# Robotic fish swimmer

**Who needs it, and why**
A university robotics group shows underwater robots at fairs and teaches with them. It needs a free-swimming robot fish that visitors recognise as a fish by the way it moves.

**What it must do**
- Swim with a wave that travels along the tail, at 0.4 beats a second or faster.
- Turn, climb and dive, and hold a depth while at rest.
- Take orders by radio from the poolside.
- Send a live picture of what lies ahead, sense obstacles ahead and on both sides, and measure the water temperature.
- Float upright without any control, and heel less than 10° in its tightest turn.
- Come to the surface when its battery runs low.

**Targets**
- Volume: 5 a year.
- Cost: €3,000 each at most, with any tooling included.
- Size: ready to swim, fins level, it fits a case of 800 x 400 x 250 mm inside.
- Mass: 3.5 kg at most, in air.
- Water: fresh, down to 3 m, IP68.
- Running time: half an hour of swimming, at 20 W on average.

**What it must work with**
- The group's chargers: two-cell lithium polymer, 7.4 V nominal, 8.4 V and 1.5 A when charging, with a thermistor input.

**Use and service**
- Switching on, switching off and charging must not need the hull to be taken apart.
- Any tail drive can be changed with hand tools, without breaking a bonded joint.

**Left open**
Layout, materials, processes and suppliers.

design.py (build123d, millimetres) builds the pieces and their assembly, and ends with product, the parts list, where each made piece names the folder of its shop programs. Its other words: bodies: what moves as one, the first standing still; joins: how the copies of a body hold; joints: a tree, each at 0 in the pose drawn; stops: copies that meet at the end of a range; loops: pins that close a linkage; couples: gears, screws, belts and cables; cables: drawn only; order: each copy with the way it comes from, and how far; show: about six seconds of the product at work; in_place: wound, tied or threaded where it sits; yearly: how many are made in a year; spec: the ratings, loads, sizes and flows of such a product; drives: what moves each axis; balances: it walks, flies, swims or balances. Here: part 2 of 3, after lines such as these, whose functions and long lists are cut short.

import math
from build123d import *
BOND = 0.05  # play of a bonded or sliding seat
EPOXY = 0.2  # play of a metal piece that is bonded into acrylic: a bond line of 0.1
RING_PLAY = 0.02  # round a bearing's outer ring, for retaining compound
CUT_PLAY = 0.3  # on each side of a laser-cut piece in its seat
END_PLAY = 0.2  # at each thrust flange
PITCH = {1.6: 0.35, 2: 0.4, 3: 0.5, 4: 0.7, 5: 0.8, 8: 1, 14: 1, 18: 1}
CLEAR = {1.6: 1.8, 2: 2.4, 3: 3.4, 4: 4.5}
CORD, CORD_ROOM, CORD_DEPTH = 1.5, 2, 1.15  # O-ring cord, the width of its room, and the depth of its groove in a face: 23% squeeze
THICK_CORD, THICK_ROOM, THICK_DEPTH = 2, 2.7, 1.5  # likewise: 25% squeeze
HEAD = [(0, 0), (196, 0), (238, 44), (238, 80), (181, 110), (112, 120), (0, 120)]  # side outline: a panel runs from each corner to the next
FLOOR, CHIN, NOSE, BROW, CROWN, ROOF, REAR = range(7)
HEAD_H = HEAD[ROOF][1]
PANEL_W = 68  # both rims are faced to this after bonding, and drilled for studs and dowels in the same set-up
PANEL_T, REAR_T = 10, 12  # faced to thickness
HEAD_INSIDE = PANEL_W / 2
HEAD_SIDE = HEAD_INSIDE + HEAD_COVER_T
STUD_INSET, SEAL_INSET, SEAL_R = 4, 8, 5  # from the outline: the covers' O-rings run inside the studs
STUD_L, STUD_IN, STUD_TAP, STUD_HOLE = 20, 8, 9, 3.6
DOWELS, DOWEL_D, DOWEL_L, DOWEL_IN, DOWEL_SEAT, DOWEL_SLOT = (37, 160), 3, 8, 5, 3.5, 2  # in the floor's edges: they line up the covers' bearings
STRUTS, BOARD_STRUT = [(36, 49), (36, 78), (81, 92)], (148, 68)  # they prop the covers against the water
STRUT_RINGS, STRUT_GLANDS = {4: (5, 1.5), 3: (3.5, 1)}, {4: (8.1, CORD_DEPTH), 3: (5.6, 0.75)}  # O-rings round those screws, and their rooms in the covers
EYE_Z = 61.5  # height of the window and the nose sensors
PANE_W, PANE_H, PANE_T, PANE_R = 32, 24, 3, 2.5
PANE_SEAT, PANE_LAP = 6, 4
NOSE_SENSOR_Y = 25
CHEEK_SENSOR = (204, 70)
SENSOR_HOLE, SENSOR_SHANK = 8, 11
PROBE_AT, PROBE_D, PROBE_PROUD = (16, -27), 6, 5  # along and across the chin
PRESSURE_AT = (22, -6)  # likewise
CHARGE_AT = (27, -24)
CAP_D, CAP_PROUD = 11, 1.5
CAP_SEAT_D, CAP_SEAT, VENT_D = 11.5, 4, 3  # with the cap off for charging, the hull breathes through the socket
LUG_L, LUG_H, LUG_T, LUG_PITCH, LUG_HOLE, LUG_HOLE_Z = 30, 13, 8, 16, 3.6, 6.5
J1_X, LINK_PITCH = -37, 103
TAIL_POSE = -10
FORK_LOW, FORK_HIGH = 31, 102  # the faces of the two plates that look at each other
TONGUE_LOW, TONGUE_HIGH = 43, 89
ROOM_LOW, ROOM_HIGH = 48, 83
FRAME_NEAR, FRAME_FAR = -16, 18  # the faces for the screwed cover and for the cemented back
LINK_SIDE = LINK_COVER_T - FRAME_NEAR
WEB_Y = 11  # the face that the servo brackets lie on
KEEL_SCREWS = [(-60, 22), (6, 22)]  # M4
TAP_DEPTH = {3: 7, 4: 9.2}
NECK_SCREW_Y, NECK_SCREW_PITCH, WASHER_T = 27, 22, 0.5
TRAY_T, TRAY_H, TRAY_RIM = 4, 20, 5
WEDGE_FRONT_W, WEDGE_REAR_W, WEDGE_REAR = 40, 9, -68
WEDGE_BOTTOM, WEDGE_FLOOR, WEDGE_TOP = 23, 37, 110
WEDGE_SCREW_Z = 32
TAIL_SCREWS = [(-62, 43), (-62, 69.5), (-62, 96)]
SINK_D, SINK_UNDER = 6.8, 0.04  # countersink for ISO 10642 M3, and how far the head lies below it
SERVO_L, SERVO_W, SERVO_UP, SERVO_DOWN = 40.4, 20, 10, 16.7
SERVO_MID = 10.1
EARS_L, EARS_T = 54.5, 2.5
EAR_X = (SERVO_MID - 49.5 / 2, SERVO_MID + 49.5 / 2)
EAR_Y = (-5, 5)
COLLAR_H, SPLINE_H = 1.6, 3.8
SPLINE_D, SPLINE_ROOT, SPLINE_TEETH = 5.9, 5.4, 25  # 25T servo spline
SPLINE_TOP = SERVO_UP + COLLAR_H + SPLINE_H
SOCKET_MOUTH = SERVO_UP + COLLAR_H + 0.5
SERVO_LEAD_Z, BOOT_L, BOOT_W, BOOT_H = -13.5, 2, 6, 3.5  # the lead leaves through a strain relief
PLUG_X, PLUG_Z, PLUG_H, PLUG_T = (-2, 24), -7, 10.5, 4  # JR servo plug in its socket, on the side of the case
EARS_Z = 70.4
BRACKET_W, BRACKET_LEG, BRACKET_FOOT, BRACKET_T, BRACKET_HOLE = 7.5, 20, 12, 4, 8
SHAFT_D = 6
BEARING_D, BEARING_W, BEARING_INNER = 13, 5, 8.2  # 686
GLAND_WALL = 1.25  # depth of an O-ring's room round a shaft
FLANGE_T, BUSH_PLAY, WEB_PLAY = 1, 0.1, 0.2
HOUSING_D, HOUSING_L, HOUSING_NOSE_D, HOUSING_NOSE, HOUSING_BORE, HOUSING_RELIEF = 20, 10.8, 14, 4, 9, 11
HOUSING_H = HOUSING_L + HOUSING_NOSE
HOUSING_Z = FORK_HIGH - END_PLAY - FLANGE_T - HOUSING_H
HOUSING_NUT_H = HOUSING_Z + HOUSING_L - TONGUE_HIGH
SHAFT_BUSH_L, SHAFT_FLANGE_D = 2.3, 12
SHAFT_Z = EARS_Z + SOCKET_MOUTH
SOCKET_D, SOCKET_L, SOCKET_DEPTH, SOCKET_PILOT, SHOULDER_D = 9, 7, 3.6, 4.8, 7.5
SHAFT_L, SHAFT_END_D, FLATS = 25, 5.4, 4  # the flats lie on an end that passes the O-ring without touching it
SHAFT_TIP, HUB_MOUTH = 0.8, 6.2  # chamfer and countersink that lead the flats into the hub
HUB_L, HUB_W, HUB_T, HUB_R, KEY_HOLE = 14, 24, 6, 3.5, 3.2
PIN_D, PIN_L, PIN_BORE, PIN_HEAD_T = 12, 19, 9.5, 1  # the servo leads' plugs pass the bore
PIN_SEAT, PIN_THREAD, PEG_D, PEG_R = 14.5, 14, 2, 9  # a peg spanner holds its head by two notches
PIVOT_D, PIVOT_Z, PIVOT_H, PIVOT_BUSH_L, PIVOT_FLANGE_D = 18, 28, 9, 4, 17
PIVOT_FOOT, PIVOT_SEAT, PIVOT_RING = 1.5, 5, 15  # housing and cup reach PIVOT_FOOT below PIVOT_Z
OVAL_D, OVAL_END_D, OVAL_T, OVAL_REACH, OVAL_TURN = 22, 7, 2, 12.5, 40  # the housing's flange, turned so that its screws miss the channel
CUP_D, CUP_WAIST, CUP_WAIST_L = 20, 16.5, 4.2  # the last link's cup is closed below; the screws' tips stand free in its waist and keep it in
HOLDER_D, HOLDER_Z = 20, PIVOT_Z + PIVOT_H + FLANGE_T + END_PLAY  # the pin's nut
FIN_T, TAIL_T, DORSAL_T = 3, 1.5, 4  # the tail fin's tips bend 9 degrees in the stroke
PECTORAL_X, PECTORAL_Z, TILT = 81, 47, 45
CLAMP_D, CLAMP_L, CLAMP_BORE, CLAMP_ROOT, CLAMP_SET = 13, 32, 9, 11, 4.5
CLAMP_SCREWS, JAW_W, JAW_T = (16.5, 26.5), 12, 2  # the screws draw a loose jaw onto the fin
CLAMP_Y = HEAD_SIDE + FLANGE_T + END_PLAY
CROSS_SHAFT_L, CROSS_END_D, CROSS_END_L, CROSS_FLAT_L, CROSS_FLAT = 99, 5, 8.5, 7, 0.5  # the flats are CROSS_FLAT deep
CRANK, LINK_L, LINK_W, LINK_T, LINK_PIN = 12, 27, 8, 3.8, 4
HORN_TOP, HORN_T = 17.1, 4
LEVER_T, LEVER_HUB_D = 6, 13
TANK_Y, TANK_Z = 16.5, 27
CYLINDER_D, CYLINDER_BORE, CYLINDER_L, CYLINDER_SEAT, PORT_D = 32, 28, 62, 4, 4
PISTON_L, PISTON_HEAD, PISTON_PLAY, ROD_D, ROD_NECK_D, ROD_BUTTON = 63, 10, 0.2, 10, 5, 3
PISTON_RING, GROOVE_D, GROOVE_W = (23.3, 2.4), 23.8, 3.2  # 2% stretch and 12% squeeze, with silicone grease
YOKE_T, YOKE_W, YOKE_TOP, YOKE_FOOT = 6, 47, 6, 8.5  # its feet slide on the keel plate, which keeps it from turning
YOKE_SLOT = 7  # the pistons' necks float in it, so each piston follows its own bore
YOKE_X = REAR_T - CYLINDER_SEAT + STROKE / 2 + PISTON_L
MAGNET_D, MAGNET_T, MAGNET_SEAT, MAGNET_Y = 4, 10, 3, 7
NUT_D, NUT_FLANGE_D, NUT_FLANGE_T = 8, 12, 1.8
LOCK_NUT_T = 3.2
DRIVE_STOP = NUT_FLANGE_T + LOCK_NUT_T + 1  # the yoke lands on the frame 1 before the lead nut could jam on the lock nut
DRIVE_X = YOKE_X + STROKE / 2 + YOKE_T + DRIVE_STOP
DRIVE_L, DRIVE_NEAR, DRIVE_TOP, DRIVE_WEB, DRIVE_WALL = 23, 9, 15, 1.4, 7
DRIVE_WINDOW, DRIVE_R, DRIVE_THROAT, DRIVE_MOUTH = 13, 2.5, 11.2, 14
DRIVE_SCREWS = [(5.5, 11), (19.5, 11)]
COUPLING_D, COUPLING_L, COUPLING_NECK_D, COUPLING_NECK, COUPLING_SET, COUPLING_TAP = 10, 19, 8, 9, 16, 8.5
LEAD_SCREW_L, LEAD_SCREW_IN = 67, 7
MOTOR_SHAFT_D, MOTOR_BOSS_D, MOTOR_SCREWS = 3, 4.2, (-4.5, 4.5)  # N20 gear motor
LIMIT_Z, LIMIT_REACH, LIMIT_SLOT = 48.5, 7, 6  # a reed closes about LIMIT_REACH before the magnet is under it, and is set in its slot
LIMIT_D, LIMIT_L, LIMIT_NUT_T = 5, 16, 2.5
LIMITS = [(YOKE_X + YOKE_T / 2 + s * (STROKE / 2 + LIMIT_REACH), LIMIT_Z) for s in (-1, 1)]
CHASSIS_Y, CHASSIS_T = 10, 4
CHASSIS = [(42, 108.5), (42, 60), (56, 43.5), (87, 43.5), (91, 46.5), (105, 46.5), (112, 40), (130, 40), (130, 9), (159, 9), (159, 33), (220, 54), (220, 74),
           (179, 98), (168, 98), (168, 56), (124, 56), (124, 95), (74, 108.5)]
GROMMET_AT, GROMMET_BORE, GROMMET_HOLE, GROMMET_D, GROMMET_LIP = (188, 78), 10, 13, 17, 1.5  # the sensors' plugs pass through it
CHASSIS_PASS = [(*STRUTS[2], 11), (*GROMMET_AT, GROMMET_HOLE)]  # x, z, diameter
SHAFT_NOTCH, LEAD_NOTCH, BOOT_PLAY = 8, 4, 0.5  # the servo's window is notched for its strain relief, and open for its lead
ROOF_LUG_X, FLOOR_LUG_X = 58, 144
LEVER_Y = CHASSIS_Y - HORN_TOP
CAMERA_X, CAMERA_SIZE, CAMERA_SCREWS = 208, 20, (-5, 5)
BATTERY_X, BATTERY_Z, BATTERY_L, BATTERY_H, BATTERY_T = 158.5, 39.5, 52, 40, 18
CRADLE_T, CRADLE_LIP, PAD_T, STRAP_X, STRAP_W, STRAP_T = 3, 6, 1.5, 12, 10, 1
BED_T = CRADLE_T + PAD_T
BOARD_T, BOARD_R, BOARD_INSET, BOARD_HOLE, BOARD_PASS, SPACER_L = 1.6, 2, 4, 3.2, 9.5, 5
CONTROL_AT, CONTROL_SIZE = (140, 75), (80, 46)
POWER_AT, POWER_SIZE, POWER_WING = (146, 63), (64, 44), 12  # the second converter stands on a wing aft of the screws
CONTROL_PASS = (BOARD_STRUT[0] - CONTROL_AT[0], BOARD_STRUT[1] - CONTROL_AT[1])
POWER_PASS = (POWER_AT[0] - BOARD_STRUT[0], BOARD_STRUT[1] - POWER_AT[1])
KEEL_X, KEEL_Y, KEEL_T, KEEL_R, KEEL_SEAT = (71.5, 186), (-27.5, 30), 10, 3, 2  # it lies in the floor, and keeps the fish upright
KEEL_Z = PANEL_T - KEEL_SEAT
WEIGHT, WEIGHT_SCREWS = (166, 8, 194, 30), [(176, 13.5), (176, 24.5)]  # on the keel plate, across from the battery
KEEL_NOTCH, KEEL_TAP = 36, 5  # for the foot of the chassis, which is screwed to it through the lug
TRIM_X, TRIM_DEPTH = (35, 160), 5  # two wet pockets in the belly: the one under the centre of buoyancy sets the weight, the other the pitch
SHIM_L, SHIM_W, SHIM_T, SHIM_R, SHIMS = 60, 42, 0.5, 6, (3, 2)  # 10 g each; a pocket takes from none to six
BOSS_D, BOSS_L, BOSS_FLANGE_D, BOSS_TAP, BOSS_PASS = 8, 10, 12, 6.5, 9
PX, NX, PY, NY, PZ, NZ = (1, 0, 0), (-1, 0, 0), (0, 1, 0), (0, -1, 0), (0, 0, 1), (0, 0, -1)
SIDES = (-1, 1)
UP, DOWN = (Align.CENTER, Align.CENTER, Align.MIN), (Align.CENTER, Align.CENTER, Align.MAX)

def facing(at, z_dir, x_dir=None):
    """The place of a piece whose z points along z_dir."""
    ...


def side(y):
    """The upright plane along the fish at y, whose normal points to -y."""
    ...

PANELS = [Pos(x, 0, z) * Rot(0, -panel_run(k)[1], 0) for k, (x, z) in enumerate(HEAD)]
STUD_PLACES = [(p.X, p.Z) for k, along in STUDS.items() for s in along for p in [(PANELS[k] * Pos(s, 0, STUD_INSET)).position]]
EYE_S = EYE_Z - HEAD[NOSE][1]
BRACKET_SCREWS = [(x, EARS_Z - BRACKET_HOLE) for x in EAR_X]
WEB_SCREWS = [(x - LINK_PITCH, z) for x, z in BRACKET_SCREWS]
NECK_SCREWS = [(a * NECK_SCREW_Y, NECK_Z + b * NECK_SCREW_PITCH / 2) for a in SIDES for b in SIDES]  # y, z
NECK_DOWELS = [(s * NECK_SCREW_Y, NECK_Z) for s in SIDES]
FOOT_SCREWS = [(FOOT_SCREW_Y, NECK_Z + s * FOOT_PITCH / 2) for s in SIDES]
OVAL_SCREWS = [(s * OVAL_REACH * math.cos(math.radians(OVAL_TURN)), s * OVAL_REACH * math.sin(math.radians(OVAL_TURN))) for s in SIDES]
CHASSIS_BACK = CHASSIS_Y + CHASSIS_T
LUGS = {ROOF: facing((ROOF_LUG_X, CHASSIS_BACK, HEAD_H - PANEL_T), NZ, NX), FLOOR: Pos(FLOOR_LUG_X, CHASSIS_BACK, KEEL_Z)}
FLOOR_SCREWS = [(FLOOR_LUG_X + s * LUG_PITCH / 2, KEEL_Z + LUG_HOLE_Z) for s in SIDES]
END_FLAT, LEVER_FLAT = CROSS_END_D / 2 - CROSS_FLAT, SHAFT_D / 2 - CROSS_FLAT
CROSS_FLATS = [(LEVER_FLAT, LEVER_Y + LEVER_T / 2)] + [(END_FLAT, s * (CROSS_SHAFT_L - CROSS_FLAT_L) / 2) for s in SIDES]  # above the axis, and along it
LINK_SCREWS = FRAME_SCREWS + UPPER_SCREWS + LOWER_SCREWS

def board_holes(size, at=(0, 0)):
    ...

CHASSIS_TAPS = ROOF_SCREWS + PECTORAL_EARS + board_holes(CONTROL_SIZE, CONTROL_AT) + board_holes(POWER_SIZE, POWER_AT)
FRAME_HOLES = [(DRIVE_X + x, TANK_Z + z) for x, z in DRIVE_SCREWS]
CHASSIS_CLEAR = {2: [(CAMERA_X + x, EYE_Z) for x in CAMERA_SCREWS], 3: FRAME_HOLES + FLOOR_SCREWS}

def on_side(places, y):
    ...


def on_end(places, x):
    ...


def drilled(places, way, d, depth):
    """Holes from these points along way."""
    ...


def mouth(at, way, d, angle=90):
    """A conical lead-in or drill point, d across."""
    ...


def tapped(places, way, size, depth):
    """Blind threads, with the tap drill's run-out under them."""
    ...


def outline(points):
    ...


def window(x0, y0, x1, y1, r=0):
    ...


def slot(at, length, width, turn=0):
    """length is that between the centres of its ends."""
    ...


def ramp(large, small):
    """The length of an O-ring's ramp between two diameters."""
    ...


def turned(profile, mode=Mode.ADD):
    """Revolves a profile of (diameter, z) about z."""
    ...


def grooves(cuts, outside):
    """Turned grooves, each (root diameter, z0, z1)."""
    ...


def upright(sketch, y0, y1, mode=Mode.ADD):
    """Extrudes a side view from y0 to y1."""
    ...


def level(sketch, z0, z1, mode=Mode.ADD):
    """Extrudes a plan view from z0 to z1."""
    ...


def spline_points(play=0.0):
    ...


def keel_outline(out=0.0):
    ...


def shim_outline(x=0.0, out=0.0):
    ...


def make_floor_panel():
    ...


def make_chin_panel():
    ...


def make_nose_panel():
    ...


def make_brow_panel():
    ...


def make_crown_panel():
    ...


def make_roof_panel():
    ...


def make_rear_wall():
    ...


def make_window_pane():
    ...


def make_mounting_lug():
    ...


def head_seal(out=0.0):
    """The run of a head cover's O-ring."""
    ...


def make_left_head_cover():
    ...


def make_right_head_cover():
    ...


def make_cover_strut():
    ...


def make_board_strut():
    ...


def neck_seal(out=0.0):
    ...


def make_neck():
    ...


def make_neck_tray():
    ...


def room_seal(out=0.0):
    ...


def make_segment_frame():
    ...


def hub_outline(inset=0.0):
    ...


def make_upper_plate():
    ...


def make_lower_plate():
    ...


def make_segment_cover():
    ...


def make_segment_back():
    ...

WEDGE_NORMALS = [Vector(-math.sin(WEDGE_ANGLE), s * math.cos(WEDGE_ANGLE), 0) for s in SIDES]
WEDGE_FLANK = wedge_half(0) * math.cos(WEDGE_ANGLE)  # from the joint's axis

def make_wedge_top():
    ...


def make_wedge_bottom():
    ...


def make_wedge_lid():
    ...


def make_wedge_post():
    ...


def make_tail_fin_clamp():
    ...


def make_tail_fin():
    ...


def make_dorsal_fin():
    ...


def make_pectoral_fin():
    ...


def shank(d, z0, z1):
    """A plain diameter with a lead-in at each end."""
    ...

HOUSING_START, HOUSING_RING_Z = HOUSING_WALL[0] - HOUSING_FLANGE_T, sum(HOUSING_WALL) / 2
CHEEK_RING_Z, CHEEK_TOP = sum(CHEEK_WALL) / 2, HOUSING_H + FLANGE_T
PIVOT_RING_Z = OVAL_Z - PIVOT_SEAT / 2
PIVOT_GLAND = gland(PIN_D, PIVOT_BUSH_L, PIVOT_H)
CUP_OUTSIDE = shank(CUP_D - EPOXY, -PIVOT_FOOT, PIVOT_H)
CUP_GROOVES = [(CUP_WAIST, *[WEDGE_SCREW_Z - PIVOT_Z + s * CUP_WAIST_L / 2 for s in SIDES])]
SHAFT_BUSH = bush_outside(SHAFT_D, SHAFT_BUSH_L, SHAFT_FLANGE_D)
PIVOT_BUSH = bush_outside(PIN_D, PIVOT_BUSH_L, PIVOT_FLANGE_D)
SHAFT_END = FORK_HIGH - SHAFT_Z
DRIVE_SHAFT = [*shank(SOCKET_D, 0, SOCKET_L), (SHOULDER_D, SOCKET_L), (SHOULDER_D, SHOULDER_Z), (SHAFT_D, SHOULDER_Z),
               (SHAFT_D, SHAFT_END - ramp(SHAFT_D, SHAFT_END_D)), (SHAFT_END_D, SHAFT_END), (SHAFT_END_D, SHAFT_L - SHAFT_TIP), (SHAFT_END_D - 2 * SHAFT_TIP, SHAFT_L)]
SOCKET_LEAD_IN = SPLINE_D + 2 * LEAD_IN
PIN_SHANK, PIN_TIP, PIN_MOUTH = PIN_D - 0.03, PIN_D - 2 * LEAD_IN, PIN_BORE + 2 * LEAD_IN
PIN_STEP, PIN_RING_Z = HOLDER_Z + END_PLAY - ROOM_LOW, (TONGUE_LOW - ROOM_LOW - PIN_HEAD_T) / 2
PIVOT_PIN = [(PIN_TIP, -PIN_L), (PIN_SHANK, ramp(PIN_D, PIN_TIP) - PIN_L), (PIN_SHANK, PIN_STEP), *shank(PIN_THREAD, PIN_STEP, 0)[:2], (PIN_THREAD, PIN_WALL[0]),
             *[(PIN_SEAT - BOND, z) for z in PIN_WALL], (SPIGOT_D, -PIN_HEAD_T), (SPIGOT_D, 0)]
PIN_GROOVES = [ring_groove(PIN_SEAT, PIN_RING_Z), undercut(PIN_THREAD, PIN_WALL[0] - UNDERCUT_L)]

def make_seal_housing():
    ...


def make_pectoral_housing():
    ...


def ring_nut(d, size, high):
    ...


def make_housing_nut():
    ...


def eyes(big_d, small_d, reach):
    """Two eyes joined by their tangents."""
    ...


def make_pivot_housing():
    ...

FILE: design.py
def make_pivot_cup():
    with BuildPart() as part:
        turned(CUP_OUTSIDE + PIVOT_GLAND[::-1] + [(PIN_D + WEB_PLAY, 0), (0, 0), (0, -PIVOT_FOOT)])
        grooves(CUP_GROOVES, CUP_D)
    return part.part


def sleeve(outside, bore=0):
    turned(outside + [(bore, outside[-1][1]), (bore, outside[0][1])])


def make_shaft_bush():
    with BuildPart() as part:
        sleeve(SHAFT_BUSH, SHAFT_D + BUSH_PLAY)
    return part.part


def make_pivot_bush():
    with BuildPart() as part:
        sleeve(PIVOT_BUSH, PIN_D + BUSH_PLAY)
    return part.part


def make_pivot_pin():
    with BuildPart() as part:
        sleeve(PIVOT_PIN, PIN_BORE)
        grooves(PIN_GROOVES, PIN_SEAT)
        mouth((0, 0, 0), NZ, PIN_MOUTH)
        mouth((0, 0, -PIN_L), PZ, PIN_MOUTH)
        for s in SIDES:
            level(slot((0, s * (PEG_R + PEG_D)), 2 * PEG_D, PEG_D, 90), -PIN_HEAD_T, 0, Mode.SUBTRACT)
    return part.part


def make_pin_holder():
    return ring_nut(HOLDER_D, PIN_THREAD, TONGUE_LOW - HOLDER_Z)


def make_drive_shaft():
    with BuildPart() as part:
        sleeve(DRIVE_SHAFT)
        drilled([(0, 0, 0)], PZ, SPLINE_ROOT + BOND, SOCKET_PILOT)
        level(outline(spline_points(BOND)), 0, SOCKET_DEPTH, Mode.SUBTRACT)
        mouth((0, 0, 0), PZ, SOCKET_LEAD_IN)
        with Locations(*[(0, s * (FLATS - BOND + SHAFT_D) / 2, SHAFT_END) for s in SIDES]):
            Box(SHAFT_D, SHAFT_D, HUB_T, align=UP, mode=Mode.SUBTRACT)
    return part.part


def double_d():
    with BuildSketch() as sketch:
        Circle((SHAFT_END_D + BOND) / 2)
        Rectangle(2 * SHAFT_D, FLATS, mode=Mode.INTERSECT)
    return sketch.sketch


def make_drive_hub():
    with BuildPart() as part:
        level(hub_outline(BOND), 0, HUB_T)
        level(double_d(), 0, HUB_T, Mode.SUBTRACT)
        mouth((0, 0, 0), PZ, HUB_MOUTH)
        mouth((0, 0, HUB_T), NZ, HUB_MOUTH)
        drilled([(0, -HUB_W / 2, HUB_T / 2)], PY, 3, HUB_W)  # tapped from both ends, so that it goes in either way round
    return part.part


def make_servo_bracket():
    with BuildPart() as part:
        Box(BRACKET_W, BRACKET_LEG, BRACKET_T, align=(Align.CENTER, Align.MIN, Align.MIN))
        Box(BRACKET_W, BRACKET_T, BRACKET_FOOT, align=(Align.CENTER, Align.MIN, Align.MIN))
        drilled([(0, WEB_Y - y, 0) for y in EAR_Y], PZ, 3, BRACKET_T)
        drilled([(0, 0, BRACKET_HOLE)], PY, CLEAR[3], BRACKET_T)
    return part.part


# ---- Pectoral drive
CROSS_STEP = CROSS_SHAFT_L / 2 - CROSS_END_L
CROSS_END = [(SHAFT_D, CROSS_STEP - ramp(SHAFT_D, CROSS_END_D)), (CROSS_END_D, CROSS_STEP), *shank(CROSS_END_D, 0, CROSS_SHAFT_L / 2)[2:]]


def make_pectoral_shaft():
    with BuildPart() as part:
        sleeve([(d, -z) for d, z in CROSS_END[::-1]] + CROSS_END)
        with Locations(*[(x + SHAFT_D / 2, 0, z) for x, z in CROSS_FLATS]):
            Box(SHAFT_D, SHAFT_D, CROSS_FLAT_L, mode=Mode.SUBTRACT)
    return part.part


def make_pectoral_clamp():
    with BuildPart() as part:
        sleeve(shank(CLAMP_D, 0, CLAMP_L))
        drilled([(0, 0, 0)], PZ, CROSS_END_D + BOND, CLAMP_BORE)
        upright(window(-FIN_T / 2, CLAMP_ROOT, CLAMP_D, CLAMP_L), -CLAMP_D, CLAMP_D, Mode.SUBTRACT)
        drilled([(0, 0, CLAMP_SET)], PX, 3, CLAMP_D)
        drilled([(0, 0, z) for z in CLAMP_SCREWS], NX, 3, CLAMP_D)
    return part.part


def make_pectoral_jaw():
    with BuildPart() as part:
        level(window(CLAMP_ROOT + CUT_PLAY, -JAW_W / 2, CLAMP_L, JAW_W / 2, 1.5), 0, JAW_T)
        drilled([(x, 0, 0) for x in CLAMP_SCREWS], PZ, CLEAR[3], JAW_T)
    return part.part


def lever_outline():
    return eyes(LEVER_HUB_D, LINK_W, CRANK)


def make_pectoral_lever():
    with BuildPart() as part:
        level(lever_outline(), -LEVER_T, 0)
        drilled([(0, 0, 0)], NZ, SHAFT_D + BOND, LEVER_T)
        drilled([(CRANK, 0, 0)], NZ, 3, LEVER_T)
        drilled([(0, 0, -LEVER_T / 2)], PY, 3, LEVER_HUB_D)
    return part.part


def link_outline():
    with BuildSketch() as sketch:
        SlotCenterToCenter(LINK_L, LINK_W)
    return sketch.sketch


def make_pectoral_link():
    with BuildPart() as part:
        level(link_outline(), 0, LINK_T)
        drilled([(s * LINK_L / 2, 0, 0) for s in SIDES], PZ, LINK_PIN + BUSH_PLAY, LINK_T)
    return part.part


# ---- Ballast tank
CYLINDER_INSIDE = [(CYLINDER_BORE, 0), (CYLINDER_BORE, CYLINDER_L - 1.5), (CYLINDER_BORE + 1, CYLINDER_L)]
ROD_NECK = (PISTON_L, PISTON_L + YOKE_T + END_PLAY)
RING_GROOVE = ((PISTON_HEAD - GROOVE_W) / 2, (PISTON_HEAD + GROOVE_W) / 2)
PISTON = shank(CYLINDER_BORE - PISTON_PLAY, 0, PISTON_HEAD) + [(ROD_D, PISTON_HEAD)] + shank(ROD_D, 0, ROD_NECK[1] + ROD_BUTTON)[2:]
LEAD_NUT = shank(NUT_D - BOND, 0, YOKE_T)[:2] + [(NUT_D - BOND, YOKE_T), (NUT_FLANGE_D, YOKE_T), (NUT_FLANGE_D, YOKE_T + NUT_FLANGE_T)]
COUPLING = shank(SHAFT_D, END_PLAY, BEARING_W)[:2] + [(SHAFT_D, BEARING_W), (COUPLING_NECK_D, BEARING_W), (COUPLING_NECK_D, COUPLING_NECK)] + shank(COUPLING_D, COUPLING_NECK, COUPLING_L)


def make_tank_cylinder():
    with BuildPart() as part:
        turned(shank(CYLINDER_D - BOND, 0, CYLINDER_L) + CYLINDER_INSIDE[::-1])
    return part.part


def make_tank_piston():
    with BuildPart() as part:
        sleeve(PISTON)
        grooves([(GROOVE_D, *RING_GROOVE), (ROD_NECK_D, *ROD_NECK)], CYLINDER_BORE)
    return part.part


def yoke_outline():
    with BuildSketch() as sketch:
        add(window(-YOKE_W / 2, -YOKE_FOOT, YOKE_W / 2, YOKE_TOP))
        for s in SIDES:
            add(slot((s * TANK_Y, -YOKE_FOOT), 2 * YOKE_FOOT, YOKE_SLOT, 90), mode=Mode.SUBTRACT)
        fillet(sketch.vertices().group_by(Axis.Y)[0] + sketch.vertices().group_by(Axis.Y)[-1], 1)
    return sketch.sketch


def make_yoke():
    with BuildPart() as part:
        level(yoke_outline(), 0, YOKE_T)
        drilled([(0, 0, 0)], PZ, NUT_D, YOKE_T)
        drilled([(MAGNET_Y, YOKE_TOP, YOKE_T / 2)], NY, MAGNET_D + 2 * BOND, MAGNET_SEAT)
    return part.part


def make_lead_nut():
    with BuildPart() as part:
        sleeve(LEAD_NUT, 4)
    return part.part


def make_coupling():
    with BuildPart() as part:
        sleeve(COUPLING, MOTOR_SHAFT_D + BOND)
        tapped([(0, 0, END_PLAY)], PZ, 4, COUPLING_TAP)
        drilled([(0, COUPLING_D / 2, COUPLING_SET)], NY, 3, COUPLING_D)
    return part.part


def drive_outline():
    return window(-DRIVE_STOP, -YOKE_FOOT, DRIVE_L, DRIVE_TOP)


def drive_window():
    return window(DRIVE_WALL, -DRIVE_WINDOW / 2, DRIVE_L - DRIVE_WEB, DRIVE_WINDOW / 2, DRIVE_R)


def make_drive_frame():
    with BuildPart() as part:
        upright(drive_outline(), -DRIVE_NEAR, CHASSIS_Y)
        upright(drive_window(), -DRIVE_NEAR, CHASSIS_Y, Mode.SUBTRACT)
        drilled([(0, 0, 0)], NX, DRIVE_MOUTH, DRIVE_STOP)
        drilled([(0, 0, 0)], PX, BEARING_D + RING_PLAY, BEARING_W)
        drilled([(0, 0, 0)], PX, DRIVE_THROAT, DRIVE_WALL + DRIVE_R)
        drilled([(DRIVE_L, 0, 0)], NX, MOTOR_BOSS_D, DRIVE_WEB)
        drilled([(DRIVE_L, y, 0) for y in MOTOR_SCREWS], NX, CLEAR[1.6], DRIVE_WEB)
        drilled(on_side(DRIVE_SCREWS, CHASSIS_Y), NY, 3 - PITCH[3], CHASSIS_Y + DRIVE_NEAR)
        drilled(on_side(DRIVE_SCREWS, CHASSIS_Y), NY, 3, TAP_DEPTH[3])
        drilled(on_side(DRIVE_SCREWS, -DRIVE_NEAR), PY, 3, TAP_DEPTH[3])
    return part.part


# ---- Chassis, boards, battery cradle, keel and trim
def make_chassis():
    with BuildPart() as part:
        with BuildSketch(side(CHASSIS_T)) as sketch:
            Polygon(*CHASSIS, align=None)
            fillet(sketch.vertices(), 2)
            with Locations((PECTORAL_X - SERVO_MID, PECTORAL_Z + LINK_L)):
                RectangleRounded(SERVO_L + 2 * CUT_PLAY, SERVO_W + 2 * CUT_PLAY, 1, mode=Mode.SUBTRACT)
                with Locations((-SERVO_L / 2, 0)):
                    RectangleRounded(2 * (BOOT_L + BOOT_PLAY), BOOT_W + 2 * BOOT_PLAY, 1, mode=Mode.SUBTRACT)
                    Rectangle(SERVO_L, LEAD_NOTCH, mode=Mode.SUBTRACT)
        extrude(amount=CHASSIS_T)
        upright(slot((PECTORAL_X, PECTORAL_Z - SHAFT_NOTCH / 2), SHAFT_NOTCH, SHAFT_NOTCH, 90), 0, CHASSIS_T, Mode.SUBTRACT)
        for at in LIMITS:
            upright(slot(at, LIMIT_SLOT, LIMIT_D + WEB_PLAY), 0, CHASSIS_T, Mode.SUBTRACT)
        for x, z, d in CHASSIS_PASS:
            drilled([(x, 0, z)], PY, d, CHASSIS_T)
        drilled(on_side(CHASSIS_TAPS, 0), PY, 3, CHASSIS_T)
        for size, places in CHASSIS_CLEAR.items():
            drilled(on_side(places, 0), PY, CLEAR[size], CHASSIS_T)
    return part.part


CRADLE_SCREWS = [(DRIVE_X + x - BATTERY_X, TANK_Z + z - BATTERY_Z) for x, z in DRIVE_SCREWS]


def cradle_outline():
    return window(-BATTERY_L / 2 - CRADLE_T, -BATTERY_H / 2, BATTERY_L / 2 + CRADLE_T, BATTERY_H / 2)


def cradle_room(over=0):
    return window(-BATTERY_L / 2 - END_PLAY, -BATTERY_H / 2 - over, BATTERY_L / 2 + END_PLAY, BATTERY_H / 2 + over)


def make_battery_cradle():
    with BuildPart() as part:
        level(cradle_outline(), 0, CRADLE_T + CRADLE_LIP)
        level(cradle_room(), CRADLE_T, CRADLE_T + CRADLE_LIP, Mode.SUBTRACT)
        with Locations(*[(*at, CRADLE_T) for at in CRADLE_SCREWS]):
            CounterSinkHole(CLEAR[3] / 2, SINK_D / 2, CRADLE_T, 90)
    return part.part


def make_battery_pad():
    with BuildPart() as part:
        Box(BATTERY_L, BATTERY_H, PAD_T, align=UP)
    return part.part


def make_keel_plate():
    with BuildPart() as part:
        level(keel_outline(), 0, KEEL_T)
        level(window(FLOOR_LUG_X - KEEL_NOTCH / 2, CHASSIS_Y, FLOOR_LUG_X + KEEL_NOTCH / 2, PANEL_W, 1.5), 0, KEEL_T, Mode.SUBTRACT)
        level(slot((TRIM_X[1], PANEL_W / 2), PANEL_W, BOSS_PASS, 90), 0, KEEL_T, Mode.SUBTRACT)
        tapped([(x, CHASSIS_Y, LUG_HOLE_Z) for x, _ in FLOOR_SCREWS], NY, 3, KEEL_TAP)
        drilled([(*at, KEEL_T) for at in WEIGHT_SCREWS], NZ, 4, KEEL_T)
    return part.part


def make_trim_weight():
    with BuildPart() as part:
        level(window(*WEIGHT, KEEL_R), 0, KEEL_T)
        drilled([(*at, 0) for at in WEIGHT_SCREWS], PZ, CLEAR[4], KEEL_T)
    return part.part


def make_trim_shim():
    with BuildPart() as part:
        level(shim_outline(), 0, SHIM_T)
        drilled([(0, 0, 0)], PZ, CLEAR[3], SHIM_T)
    return part.part


TRIM_BOSS = [(BOSS_FLANGE_D - WEB_PLAY, 0), (BOSS_FLANGE_D - WEB_PLAY, FLANGE_T), (BOSS_D - EPOXY, FLANGE_T)] + shank(BOSS_D - EPOXY, 0, BOSS_L)[2:]


def make_trim_boss():
    with BuildPart() as part:
        sleeve(TRIM_BOSS)
        tapped([(0, 0, 0)], PZ, 3, BOSS_TAP)
    return part.part


def bare_board(size, strut_at, wing=0):
    level(window(-size[0] / 2, -size[1] / 2, size[0] / 2 + wing, size[1] / 2, BOARD_R), 0, BOARD_T)
    drilled([(*at, 0) for at in board_holes(size)], PZ, BOARD_HOLE, BOARD_T)
    drilled([(*strut_at, 0)], PZ, BOARD_PASS, BOARD_T)


def make_control_board():
    with BuildPart() as part:
        bare_board(CONTROL_SIZE, CONTROL_PASS)
    return part.part


def make_power_board():
    with BuildPart() as part:
        bare_board(POWER_SIZE, POWER_PASS, POWER_WING)
    return part.part


# ---- Bought parts
def hexagon(flats):
    with BuildSketch() as sketch:
        RegularPolygon(flats / 2, 6, major_radius=False)
    return sketch.sketch


def thread_end(d, length):
    return [(d - 1.4 * PITCH[d], -length), (d, 0.7 * PITCH[d] - length)]


def make_cap_screw(d, length):
    head, key = {1.6: (3, 1.5), 2: (3.8, 1.5), 3: (5.5, 2.5), 4: (7, 3)}[d]
    with BuildPart() as part:
        sleeve(thread_end(d, length) + [(d, 0), (head, 0), (head, 0.9 * d), (0.9 * head, d)])
        level(hexagon(key), 0.45 * d, d, Mode.SUBTRACT)
    return part.part


def make_button_screw(d, length):
    head, high, key = {3: (5.7, 1.65, 2), 4: (7.6, 2.2, 2.5)}[d]
    with BuildPart() as part:
        sleeve(thread_end(d, length) + [(d, 0), (head, 0), (head, high)])
        fillet(part.edges().sort_by(Axis.Z)[-1], 0.85 * high)
        level(hexagon(key), 0.35 * high, high, Mode.SUBTRACT)
    return part.part


def make_countersunk_screw(length):
    with BuildPart() as part:
        sleeve(thread_end(3, length) + [(3, -1.86), (6.72, 0)])
        level(hexagon(2), -1.3, 0, Mode.SUBTRACT)
    return part.part


def make_set_screw(d, length):
    with BuildPart() as part:
        sleeve(thread_end(d, length) + [(d, 0)])
        level(hexagon(d / 2), -0.4 * length, 0, Mode.SUBTRACT)
    return part.part


def make_threaded_rod(d, length):
    with BuildPart() as part:
        sleeve(shank(d, -length, 0))
    return part.part


def make_nut(d, flats, high, flange=0):
    with BuildPart() as part:
        level(hexagon(flats), 0, high)
        if flange:
            Cylinder(flange / 2, 0.8, align=UP)
        Hole(d / 2)
    return part.part


def make_ring(bore, outside, high):
    with BuildPart() as part:
        Cylinder(outside / 2, high, align=UP)
        if bore:
            Hole(bore / 2)
    return part.part


def make_outer_ring(inner, outside, high):
    """A ball bearing's outer ring with its shields, which stand back from the faces."""
    race = (inner + outside) / 2
    with BuildPart() as part:
        turned([(outside, 0), (outside, high), (race, high), (race, high - 0.3), (inner + 0.06, high - 0.3), (inner + 0.06, 0.3), (race, 0.3), (race, 0)])
    return part.part


def make_o_ring(bore, cord):
    with BuildPart() as part:
        Torus((bore + cord) / 2, cord / 2)
    return part.part


def make_stretched_o_ring(seat_d, room=GLAND_WALL, cord=CORD):
    """An O-ring as it sits, midway between the root of its groove and the bore round it."""
    return make_o_ring(seat_d - room - cord, cord)


def make_laid_o_ring(run, cord):
    """An O-ring as it lies in an upright groove."""
    path = (Plane.XZ * run).wire()
    with BuildPart() as part:
        with BuildSketch(Plane(path @ 0, z_dir=path % 0)):
            Circle(cord / 2)
        sweep(path=path)
    return part.part


def make_dowel():
    with BuildPart() as part:
        sleeve(shank(DOWEL_D, 0, DOWEL_L))
    return part.part


def make_servo_plug():
    with BuildPart() as part:
        upright(window(PLUG_X[0], PLUG_Z - PLUG_H / 2, PLUG_X[1], PLUG_Z + PLUG_H / 2, 0.5), -PLUG_T, 0)
    return part.part


def make_servo_case():
    with BuildPart() as part:
        level(window(SERVO_MID - SERVO_L / 2, -SERVO_W / 2, SERVO_MID + SERVO_L / 2, SERVO_W / 2, 1), -SERVO_DOWN, SERVO_UP)
        level(window(SERVO_MID - EARS_L / 2, -SERVO_W / 2, SERVO_MID + EARS_L / 2, SERVO_W / 2, 1.5), 0, EARS_T)
        drilled([(x, y, 0) for x in EAR_X for y in EAR_Y], PZ, 3.8, EARS_T)
        for x, d in ((0, 13), (8, 10)):  # the collar and the gear cover beside it
            with Locations((x, 0, SERVO_UP)):
                Cylinder(d / 2, COLLAR_H, align=UP)
        end = SERVO_MID + SERVO_L / 2
        level(window(end - BOOT_L, -BOOT_W / 2, end + BOOT_L, BOOT_W / 2, 1), SERVO_LEAD_Z - BOOT_H / 2, SERVO_LEAD_Z + BOOT_H / 2)
        drilled([(0, 0, SERVO_UP + COLLAR_H)], NZ, SPLINE_D + 0.1, 4)
    return part.part


def make_servo_output():
    with BuildPart() as part:
        with Locations((0, 0, SERVO_UP + COLLAR_H)):
            Cylinder(SPLINE_D / 2, 4, align=DOWN)
        level(outline(spline_points(-0.01)), SERVO_UP + COLLAR_H, SPLINE_TOP)
        drilled([(0, 0, SPLINE_TOP)], NZ, 3, 5.5)
    return part.part


def make_servo_horn():
    with BuildPart() as part:
        with BuildSketch(Plane.XY.offset(HORN_TOP)):
            with Locations((CRANK / 2, 0)):
                SlotCenterToCenter(CRANK, LINK_W)
        extrude(amount=-HORN_T)
        with Locations((0, 0, SOCKET_MOUTH)):
            Cylinder(SOCKET_D / 2, HORN_TOP - SOCKET_MOUTH, align=UP)
        level(outline(spline_points(BOND)), SOCKET_MOUTH, SPLINE_TOP, Mode.SUBTRACT)
        drilled([(0, 0, HORN_TOP)], NZ, 3.2, HORN_T)
        drilled([(CRANK, 0, HORN_TOP)], NZ, 3, HORN_T)
    return part.part


def make_shoulder_screw():
    shoulder = LINK_T + END_PLAY
    with BuildPart() as part:
        sleeve(thread_end(3, HORN_T) + [(3, 0), (LINK_PIN, 0), (LINK_PIN, shoulder), (7, shoulder), (7, shoulder + 3)])
        level(hexagon(2), shoulder + 1.5, shoulder + 3, Mode.SUBTRACT)
    return part.part


def make_gear_motor():
    with BuildPart() as part:
        Box(12, 10, 9, align=DOWN)  # gearbox
        Cylinder(2, 0.8, align=UP)
        with BuildSketch(Plane.XY.offset(-9)):
            Circle(6)
            Rectangle(13, 10, mode=Mode.INTERSECT)
        extrude(amount=-15)  # motor
        with Locations((0, 0, -24)):
            Cylinder(2.5, 5, align=DOWN)
        with Locations((0, 0, -26)):
            Box(12, 10, 1, align=DOWN)  # encoder board
        with Locations((0, 0, -29)):
            Cylinder(3.8, 3, align=DOWN)  # encoder magnet
        drilled([(0, 0, 1)], NZ, MOTOR_SHAFT_D + 0.06, 5.5)
        drilled([(x, 0, 0) for x in MOTOR_SCREWS], NZ, 1.6, 2.5)
    return part.part


def make_gear_motor_shaft():
    with BuildPart() as part:
        with Locations((0, 0, -4.5)):
            Cylinder(MOTOR_SHAFT_D / 2, 14.5, align=UP)
        with Locations((0, 2, 1)):
            Box(MOTOR_SHAFT_D, 2, 10, align=UP, mode=Mode.SUBTRACT)
    return part.part


def make_camera():
    with BuildPart() as part:
        Box(CAMERA_SIZE, CAMERA_SIZE, CAMERA_SIZE)
        fillet(part.edges().filter_by(Axis.X), 1.5)
        with Locations(facing((CAMERA_SIZE / 2, 0, 0), PX)):
            Cylinder(5, 6, align=UP)
        with Locations(facing((CAMERA_SIZE / 2 + 6, 0, 0), PX)):
            Cylinder(7, 5.5, align=UP)  # lens
        drilled([(x, CAMERA_SIZE / 2, 0) for x in CAMERA_SCREWS], NY, 2, 4)
    return part.part


def make_infrared_sensor():
    with BuildPart() as part:
        Box(12, 10, 5, align=UP)
        fillet(part.edges().filter_by(Axis.Z), 2.5)
        fillet(part.edges().group_by(Axis.Z)[-1], 1.5)
        Cylinder(SENSOR_HOLE / 2 - BOND, SENSOR_SHANK, align=DOWN)
    return part.part


def make_infrared_emitter():
    with BuildPart() as part:
        Cylinder(5.5, 2, align=UP)
        fillet(part.edges().sort_by(Axis.Z)[-1], 1.5)
        Cylinder(SENSOR_HOLE / 2 - BOND, SENSOR_SHANK, align=DOWN)
    return part.part


def make_temperature_probe():
    with BuildPart() as part:
        with Locations((0, 0, -PROBE_PROUD)):
            Cylinder(PROBE_D / 2 - BOND, PROBE_PROUD + PANEL_T + 1, align=UP)
        fillet(part.edges().sort_by(Axis.Z)[0], 2)
    return part.part


def make_pressure_sensor():
    with BuildPart() as part:
        Cylinder(SENSOR_HOLE / 2 - BOND, SENSOR_SHANK, align=UP)
        drilled([(0, 0, 0)], PZ, 5, 1)  # its gel face stands back from knocks
    return part.part


def make_charging_socket():
    with BuildPart() as part:
        sleeve([(6.5, -14), (6.5, -PANEL_T), (8, -PANEL_T), (8, 0)])
        level(hexagon(10), -PANEL_T - 2, -PANEL_T)
        Hole(VENT_D / 2)
    return part.part


def make_socket_cap():
    with BuildPart() as part:
        sleeve([(CAP_D, END_PLAY - CAP_SEAT), (CAP_D, CAP_PROUD - 0.5), (CAP_D - 1, CAP_PROUD)])
        drilled([(0, 0, 0)], NZ, 8, CAP_SEAT)
        with Locations((0, 0, CAP_PROUD)):
            Box(6, 1, 1.4, mode=Mode.SUBTRACT)
    return part.part


def make_limit_switch():
    with BuildPart() as part:
        sleeve(shank(LIMIT_D, -LIMIT_L / 2, LIMIT_L / 2))
    return part.part


def make_grommet():
    with BuildPart() as part:
        sleeve([(GROMMET_D, -GROMMET_LIP), (GROMMET_D, 0), (GROMMET_HOLE, 0), (GROMMET_HOLE, CHASSIS_T), (GROMMET_D, CHASSIS_T), (GROMMET_D, CHASSIS_T + GROMMET_LIP)], GROMMET_BORE)
    return part.part


def make_battery():
    with BuildPart() as part:
        Box(BATTERY_L, BATTERY_H, BATTERY_T, align=UP)
        fillet(part.edges().filter_by(Axis.X), 2)
    return part.part


def make_battery_strap():
    with BuildPart() as part:
        with BuildSketch(Plane.YZ):
            with Locations((0, (BED_T + BATTERY_T) / 2)):
                RectangleRounded(BATTERY_H + 2 * STRAP_T, BED_T + BATTERY_T + 2 * STRAP_T, STRAP_T)
                Rectangle(BATTERY_H, BED_T + BATTERY_T, mode=Mode.SUBTRACT)
        extrude(amount=STRAP_W / 2, both=True)
    return part.part


# ---- Where the copies stand
JOINTS = [Pos(J1_X, 0, 0), Pos(J1_X - LINK_PITCH, 0, 0), Pos(J1_X - 2 * LINK_PITCH, 0, 0)]  # each axis, on the link ahead of it
SEGMENTS = JOINTS[:2]
WEDGE = JOINTS[2] * Rot(0, 0, TAIL_POSE)
LINKS = [*SEGMENTS, WEDGE]  # each axis, on the link behind it
CROSS = [facing((PECTORAL_X, 0, PECTORAL_Z), (0, s, 0), PZ) for s in SIDES]  # outward along the pectoral shaft

TAIL_GLANDS, CHEEK_GLANDS = [at * Pos(0, 0, HOUSING_Z) for at in JOINTS], [at * Pos(0, 0, HEAD_SIDE - HOUSING_H) for at in CROSS]
GLANDS = TAIL_GLANDS + CHEEK_GLANDS
CLAMPS = [at * Pos(0, 0, CLAMP_Y) for at in CROSS]
PECTORAL_SERVO = facing((PECTORAL_X, CHASSIS_Y, PECTORAL_Z + LINK_L), NY, NX)
HORN = PECTORAL_SERVO * Rot(0, 0, 180)
LEVER = facing((PECTORAL_X, LEVER_Y, PECTORAL_Z), NY, PX)
YOKE = facing((YOKE_X, 0, TANK_Z), PX, PY)
SPINDLE = facing((DRIVE_X, 0, TANK_Z), PX, PZ)
MOTOR = facing((DRIVE_X + DRIVE_L, 0, TANK_Z), NX, PY)
HUB_SIDES = (-1, -1, 1)  # where each hub's set screw is reached
CONTROL = facing((CONTROL_AT[0], CHASSIS_Y - SPACER_L, CONTROL_AT[1]), NY, PX)
POWER = facing((POWER_AT[0], CHASSIS_BACK + SPACER_L, POWER_AT[1]), PY, NX)
BOARD_POSTS = [at * Pos(*hole, 0) for at, size in ((CONTROL, CONTROL_SIZE), (POWER, POWER_SIZE)) for hole in board_holes(size)]
CRADLE = facing((BATTERY_X, -DRIVE_NEAR, BATTERY_Z), NY, PX)
NOSE_X = HEAD[NOSE][0]
EYES = [facing((NOSE_X, -NOSE_SENSOR_Y, EYE_Z), PX, PY)] + [facing((CHEEK_SENSOR[0], s * HEAD_SIDE, CHEEK_SENSOR[1]), (0, s, 0), PX) for s in SIDES]
PROBE = PANELS[CHIN] * Pos(*PROBE_AT, 0)
PRESSURE = PANELS[CHIN] * Pos(*PRESSURE_AT, 0)
TRIM = [facing((x, 0, TRIM_DEPTH), NZ, PX) for x in TRIM_X]


def from_outside(places, y, sides=SIDES):
    """Places of screw heads that bear on the faces at -y and y."""
    return [facing((x, s * y, z), (0, s, 0)) for s in sides for x, z in places]


def each(places, piece):
    return [at * piece for at in places]


if __name__ == "__main__":
    assembly = Compound(children=[
        PANELS[FLOOR] * make_floor_panel(),  # Floor panel-1
        PANELS[CHIN] * make_chin_panel(),  # Chin panel-1
        PANELS[NOSE] * make_nose_panel(),  # Nose panel-1
        PANELS[BROW] * make_brow_panel(),  # Brow panel-1
        PANELS[CROWN] * make_crown_panel(),  # Crown panel-1
        PANELS[ROOF] * make_roof_panel(),  # Roof panel-1
        PANELS[REAR] * make_rear_wall(),  # Rear wall-1
        PANELS[NOSE] * Pos(EYE_S, 0, PANE_SEAT - PANE_T) * make_window_pane(),  # Window pane-1
        JOINTS[0] * make_neck(),  # Neck-1
        Pos(-CORD_DEPTH / 2, 0, 0) * Rot(0, 0, 90) * make_laid_o_ring(neck_seal(), CORD),  # Neck O-ring-1
        *each([facing(at, PX) for at in on_end(NECK_DOWELS, -DOWEL_IN)], make_dowel()),  # Neck dowel
        *each([facing(at, PX) for at in on_end(NECK_SCREWS, REAR_T)], make_ring(3.2, 7, WASHER_T)),  # Neck washer
        *each([facing(at, PX) for at in on_end(NECK_SCREWS, REAR_T + WASHER_T)], make_cap_screw(3, 20)),  # Neck screw
        JOINTS[0] * make_neck_tray(),  # Neck tray-1
        *each([facing(at, PX) for at in on_end(FOOT_SCREWS, TRAY_T)], make_cap_screw(3, 12)),  # Foot screw
        *each(LUGS.values(), make_mounting_lug()),  # Mounting lug
        *each([LUGS[ROOF] * facing((s * LUG_PITCH / 2, LUG_T, LUG_HOLE_Z), PY) for s in SIDES], make_cap_screw(3, 12)),  # Lug screw
        *each(from_outside(FLOOR_SCREWS, CHASSIS_BACK + LUG_T, [1]), make_cap_screw(3, 16)),  # Keel screw
        Pos(0, -HEAD_INSIDE, 0) * make_right_head_cover(),  # Right head cover-1
        Pos(0, HEAD_INSIDE, 0) * make_left_head_cover(),  # Left head cover-1
        *each([Pos(0, s * (HEAD_INSIDE + THICK_DEPTH / 2), 0) for s in SIDES], make_laid_o_ring(head_seal(), THICK_CORD)),  # Head O-ring
        *each(from_outside([(x, STUD_INSET) for x in DOWELS], HEAD_INSIDE - DOWEL_IN), make_dowel()),  # Cover dowel
        *each(from_outside(STUD_PLACES, PANEL_W / 2 - STUD_IN + STUD_L), make_threaded_rod(3, STUD_L)),  # Cover stud
        *each(from_outside(STUD_PLACES, HEAD_SIDE), make_nut(3, 5.5, 3.7, 8)),  # Cover nut
        *each([facing(at, PY) for at in on_side(STRUTS, 0)], make_cover_strut()),  # Cover strut
        *each(from_outside(STRUTS, HEAD_INSIDE + STRUT_GLANDS[4][1] / 2), make_o_ring(*STRUT_RINGS[4])),  # Strut O-ring
        facing(*on_side([BOARD_STRUT], 0), PY) * make_board_strut(),  # Board strut-1
        *each(from_outside([BOARD_STRUT], HEAD_INSIDE + STRUT_GLANDS[3][1] / 2), make_o_ring(*STRUT_RINGS[3])),  # Board strut O-ring
        *each(from_outside([BOARD_STRUT], HEAD_SIDE), make_button_screw(3, 16)),  # Board strut screw
        *each(from_outside(STRUTS[:2], HEAD_SIDE), make_button_screw(4, 16)),  # Rear strut screw
        *each(from_outside(STRUTS[2:], HEAD_SIDE), make_button_screw(4, 16)),  # Front strut screw
        Pos(0, 0, 0) * make_dorsal_fin(),  # Dorsal fin-1
        *each(SEGMENTS, make_segment_frame()),  # Segment frame
        *each(SEGMENTS, make_upper_plate()),  # Upper plate
        *each(SEGMENTS, make_lower_plate()),  # Lower plate
        *each([at * Pos(0, -LINK_SIDE, 0) for at in SEGMENTS], make_segment_cover()),  # Segment cover
        *each([at * Pos(0, FRAME_FAR, 0) for at in SEGMENTS], make_segment_back()),  # Segment back
        *each([at * Pos(0, FRAME_NEAR + CORD_DEPTH / 2, 0) for at in SEGMENTS], make_laid_o_ring(room_seal(), CORD)),  # Segment O-ring
        *each([at * p for at in SEGMENTS for p in from_outside(LINK_SCREWS, LINK_SIDE, [-1])], make_button_screw(3, 10)),  # Cover screw
        *each([at * p for at in SEGMENTS for p in from_outside(KEEL_SCREWS, LINK_SIDE, [-1])], make_button_screw(4, 12)),  # Lower plate screw
        WEDGE * make_wedge_top(),  # Wedge top-1
        WEDGE * make_wedge_bottom(),  # Wedge bottom-1
        WEDGE * Pos(0, 0, WEDGE_BOTTOM) * make_wedge_lid(),  # Wedge lid-1
        WEDGE * make_wedge_post(),  # Wedge post-1
        *each([WEDGE * facing((0, 0, WEDGE_SCREW_Z), way) * Pos(0, 0, WEDGE_FLANK) for way in WEDGE_NORMALS], make_button_screw(4, 8)),  # Pivot screw
        WEDGE * make_tail_fin(),  # Tail fin-1
        WEDGE * make_tail_fin_clamp(),  # Tail fin clamp-1
        *each([WEDGE * p for p in from_outside(TAIL_SCREWS, WEDGE_REAR_W / 2, [-1])], make_button_screw(3, 10)),  # Tail fin screw
        *each([at * Pos(0, 0, EARS_Z) for at in JOINTS], make_servo_case()),  # Tail servo case
        *each([at * Pos(0, 0, EARS_Z) for at in LINKS], make_servo_output()),  # Tail servo output
        *each([at * Pos(0, -SERVO_W / 2, EARS_Z) for at in JOINTS[1:]], make_servo_plug()),  # Lead plug
        *each([at * facing((x, WEB_Y, EARS_Z), NZ, PX) for at in JOINTS for x in EAR_X], make_servo_bracket()),  # Servo bracket
        *each([at * Pos(x, y, EARS_T) for at in [j * Pos(0, 0, EARS_Z) for j in JOINTS] + [PECTORAL_SERVO] for x in EAR_X for y in EAR_Y], make_cap_screw(3, 6)),  # Ear screw
        *each([JOINTS[0] * facing(p, NY) for p in on_side(BRACKET_SCREWS, WEB_Y - BRACKET_T)], make_cap_screw(3, 8)),  # Tray screw
        *each([at * facing(p, NY) for at in SEGMENTS for p in on_side(WEB_SCREWS, WEB_Y - BRACKET_T)], make_cap_screw(3, 10)),  # Bracket screw
        *each([at * Pos(0, 0, SHAFT_Z) for at in LINKS], make_drive_shaft()),  # Drive shaft
        *each([at * Pos(0, 0, FORK_HIGH) for at in LINKS], make_drive_hub()),  # Drive hub
        *each([at * p for at, s in zip(LINKS, HUB_SIDES) for p in from_outside([(0, FORK_HIGH + HUB_T / 2)], (FLATS - BOND) / 2 + 8, [s])], make_set_screw(3, 8)),  # Hub set screw
        *each(TAIL_GLANDS, make_seal_housing()),  # Seal housing
        *each(CHEEK_GLANDS, make_pectoral_housing()),  # Pectoral housing
        *each([at * Pos(0, 0, HOUSING_RING_Z) for at in TAIL_GLANDS] + [at * Pos(0, 0, CHEEK_RING_Z) for at in CHEEK_GLANDS], make_stretched_o_ring(HOUSING_D)),  # Housing O-ring
        *each([at * Pos(0, 0, TONGUE_HIGH) for at in JOINTS] + [at * Pos(0, 0, HEAD_INSIDE - HOUSING_NUT_H) for at in CROSS], make_housing_nut()),  # Housing nut
        *each([at * Pos(0, 0, HOUSING_BORE - BEARING_W) for at in GLANDS], make_outer_ring(BEARING_INNER, BEARING_D, BEARING_W)),  # Shaft bearing outer
        *each([at * Pos(0, 0, HOUSING_BORE - BEARING_W) for at in GLANDS], make_ring(SHAFT_D, BEARING_INNER, BEARING_W)),  # Shaft bearing inner
        *each([at * Pos(0, 0, HOUSING_H - SHAFT_BUSH_L - CORD_ROOM / 2) for at in GLANDS], make_o_ring(SHAFT_D, CORD)),  # Shaft O-ring
        *each([at * Pos(0, 0, HOUSING_H) for at in GLANDS], make_shaft_bush()),  # Shaft bush
        *each([at * Pos(0, 0, ROOM_LOW) for at in JOINTS], make_pivot_pin()),  # Pivot pin
        *each([at * Pos(0, 0, HOLDER_Z) for at in JOINTS], make_pin_holder()),  # Pin holder
        *each([at * Pos(0, 0, ROOM_LOW + PIN_RING_Z) for at in JOINTS], make_o_ring(PIN_D, CORD)),  # Pin O-ring
        *each([at * Pos(0, 0, PIVOT_Z) for at in SEGMENTS], make_pivot_housing()),  # Pivot housing
        *each([at * Pos(0, 0, PIVOT_Z + PIVOT_RING_Z) for at in SEGMENTS], make_stretched_o_ring(PIVOT_D)),  # Pivot housing O-ring
        *each([at * Pos(*p, FORK_LOW + OVAL_T) for at in SEGMENTS for p in OVAL_SCREWS], make_button_screw(3, 8)),  # Pivot housing screw
        WEDGE * Pos(0, 0, PIVOT_Z) * make_pivot_cup(),  # Pivot cup-1
        *each([at * Pos(0, 0, PIVOT_Z + PIVOT_H - PIVOT_BUSH_L - CORD_ROOM / 2) for at in LINKS], make_o_ring(PIN_D, CORD)),  # Pivot O-ring
        *each([at * Pos(0, 0, PIVOT_Z + PIVOT_H) for at in LINKS], make_pivot_bush()),  # Pivot bush
        Pos(0, CHASSIS_Y, 0) * make_chassis(),  # Chassis-1
        facing((GROMMET_AT[0], CHASSIS_Y, GROMMET_AT[1]), PY) * make_grommet(),  # Grommet-1
        PECTORAL_SERVO * make_servo_case(),  # Pectoral servo case-1
        HORN * make_servo_output(),  # Pectoral servo output-1
        HORN * make_servo_horn(),  # Servo horn-1
        HORN * Pos(0, 0, HORN_TOP) * make_cap_screw(3, 6),  # Horn screw-1
        facing((PECTORAL_X + CRANK, LEVER_Y - END_PLAY / 2, PECTORAL_Z + LINK_L / 2), NY, PZ) * make_pectoral_link(),  # Pectoral link-1
        *each([HORN * Pos(CRANK, 0, HORN_TOP), LEVER * Pos(CRANK, 0, 0)], make_shoulder_screw()),  # Link screw
        LEVER * make_pectoral_lever(),  # Pectoral lever-1
        CROSS[1] * make_pectoral_shaft(),  # Pectoral shaft-1
        *each([at * facing((x + 4, 0, z), PX) for at, x, z in [(CROSS[1], *CROSS_FLATS[0])] + [(c, END_FLAT, CLAMP_SET) for c in CLAMPS]], make_set_screw(3, 4)),  # Shaft set screw
        *each(CLAMPS, make_pectoral_clamp()),  # Pectoral clamp
        *each([at * facing((FIN_T / 2, 0, 0), PX, PZ) for at in CLAMPS], make_pectoral_jaw()),  # Pectoral jaw
        *each([at * facing((FIN_T / 2 + JAW_T, 0, z), PX) for at in CLAMPS for z in CLAMP_SCREWS], make_button_screw(3, 10)),  # Pectoral fin screw
        *each([facing((PECTORAL_X, s * (CLAMP_Y + CLAMP_ROOT), PECTORAL_Z), (0, 0, s), PX) for s in SIDES], make_pectoral_fin()),  # Pectoral fin
        *each([facing((REAR_T - CYLINDER_SEAT, s * TANK_Y, TANK_Z), PX) for s in SIDES], make_tank_cylinder()),  # Tank cylinder
        *each([YOKE * Pos(s * TANK_Y, 0, -PISTON_L) for s in SIDES], make_tank_piston()),  # Tank piston
        *each([YOKE * Pos(s * TANK_Y, 0, PISTON_HEAD / 2 - PISTON_L) for s in SIDES], make_stretched_o_ring(CYLINDER_BORE, (CYLINDER_BORE - GROOVE_D) / 2, PISTON_RING[1])),  # Piston O-ring
        YOKE * make_yoke(),  # Yoke-1
        YOKE * make_lead_nut(),  # Lead nut-1
        YOKE * facing((MAGNET_Y, YOKE_TOP - MAGNET_SEAT, YOKE_T / 2), PY) * make_ring(0, MAGNET_D, MAGNET_T),  # Yoke magnet-1
        Pos(DRIVE_X, 0, TANK_Z) * make_drive_frame(),  # Drive frame-1
        *each(from_outside(FRAME_HOLES, CHASSIS_BACK, [1]), make_cap_screw(3, 8)),  # Drive frame screw
        SPINDLE * make_outer_ring(BEARING_INNER, BEARING_D, BEARING_W),  # Spindle bearing outer-1
        SPINDLE * make_ring(SHAFT_D, BEARING_INNER, BEARING_W),  # Spindle bearing inner-1
        SPINDLE * make_coupling(),  # Coupling-1
        SPINDLE * facing((0, 5, COUPLING_SET), PY) * make_set_screw(3, 4),  # Coupling set screw-1
        SPINDLE * Pos(0, 0, LEAD_SCREW_IN) * make_threaded_rod(4, LEAD_SCREW_L),  # Lead screw-1
        SPINDLE * Pos(0, 0, -LOCK_NUT_T) * make_nut(4, 7, LOCK_NUT_T),  # Lock nut-1
        MOTOR * make_gear_motor(),  # Tank motor-1
        MOTOR * Rot(0, 0, 90) * make_gear_motor_shaft(),  # Tank motor shaft-1
        *each([MOTOR * Pos(x, 0, DRIVE_WEB) for x in MOTOR_SCREWS], make_cap_screw(1.6, 3)),  # Motor screw
        *each(from_outside(LIMITS, CHASSIS_Y, [1]), make_limit_switch()),  # Limit switch
        *each([at for y in (CHASSIS_Y - LIMIT_NUT_T, CHASSIS_BACK) for at in from_outside(LIMITS, y, [1])], make_nut(LIMIT_D, 8, LIMIT_NUT_T)),  # Switch nut
        CONTROL * make_control_board(),  # Control board-1
        POWER * make_power_board(),  # Power board-1
        *each([at * Pos(0, 0, -SPACER_L) for at in BOARD_POSTS], make_ring(3.2, 6, SPACER_L)),  # Board spacer
        *each([at * Pos(0, 0, BOARD_T) for at in BOARD_POSTS], make_button_screw(3, 10)),  # Board screw
        CRADLE * make_battery_cradle(),  # Battery cradle-1
        *each([CRADLE * Pos(*at, CRADLE_T - SINK_UNDER) for at in CRADLE_SCREWS], make_countersunk_screw(8)),  # Cradle screw
        CRADLE * Pos(0, 0, CRADLE_T) * make_battery_pad(),  # Battery pad-1
        CRADLE * Pos(0, 0, BED_T) * make_battery(),  # Battery-1
        CRADLE * Pos(STRAP_X, 0, 0) * make_battery_strap(),  # Strap-1
        Pos(CAMERA_X, 0, EYE_Z) * make_camera(),  # Camera-1
        *each(from_outside(CHASSIS_CLEAR[2], CHASSIS_BACK, [1]), make_cap_screw(2, 6)),  # Camera screw
        *each(EYES, make_infrared_sensor()),  # Infrared sensor
        facing((NOSE_X, NOSE_SENSOR_Y, EYE_Z), PX) * make_infrared_emitter(),  # Infrared emitter-1
        PROBE * make_temperature_probe(),  # Temperature probe-1
        PRESSURE * make_pressure_sensor(),  # Pressure sensor-1
        Pos(*CHARGE_AT, HEAD_H) * make_charging_socket(),  # Charging socket-1
        Pos(*CHARGE_AT, HEAD_H) * make_socket_cap(),  # Socket cap-1
        Pos(0, 0, KEEL_Z) * make_keel_plate(),  # Keel plate-1
        Pos(0, 0, KEEL_Z + KEEL_T) * make_trim_weight(),  # Trim weight-1
        *each([Pos(*at, KEEL_Z + 2 * KEEL_T) for at in WEIGHT_SCREWS], make_button_screw(4, 16)),  # Weight screw
        *each([Pos(x, 0, TRIM_DEPTH) for x in TRIM_X], make_trim_boss()),  # Trim boss
        *each([at * Pos(0, 0, k * SHIM_T) for at, n in zip(TRIM, SHIMS) for k in range(n)], make_trim_shim()),  # Trim shim
        *each([at * Pos(0, 0, n * SHIM_T) for at, n in zip(TRIM, SHIMS)], make_button_screw(3, 6)),  # Trim screw
    ])
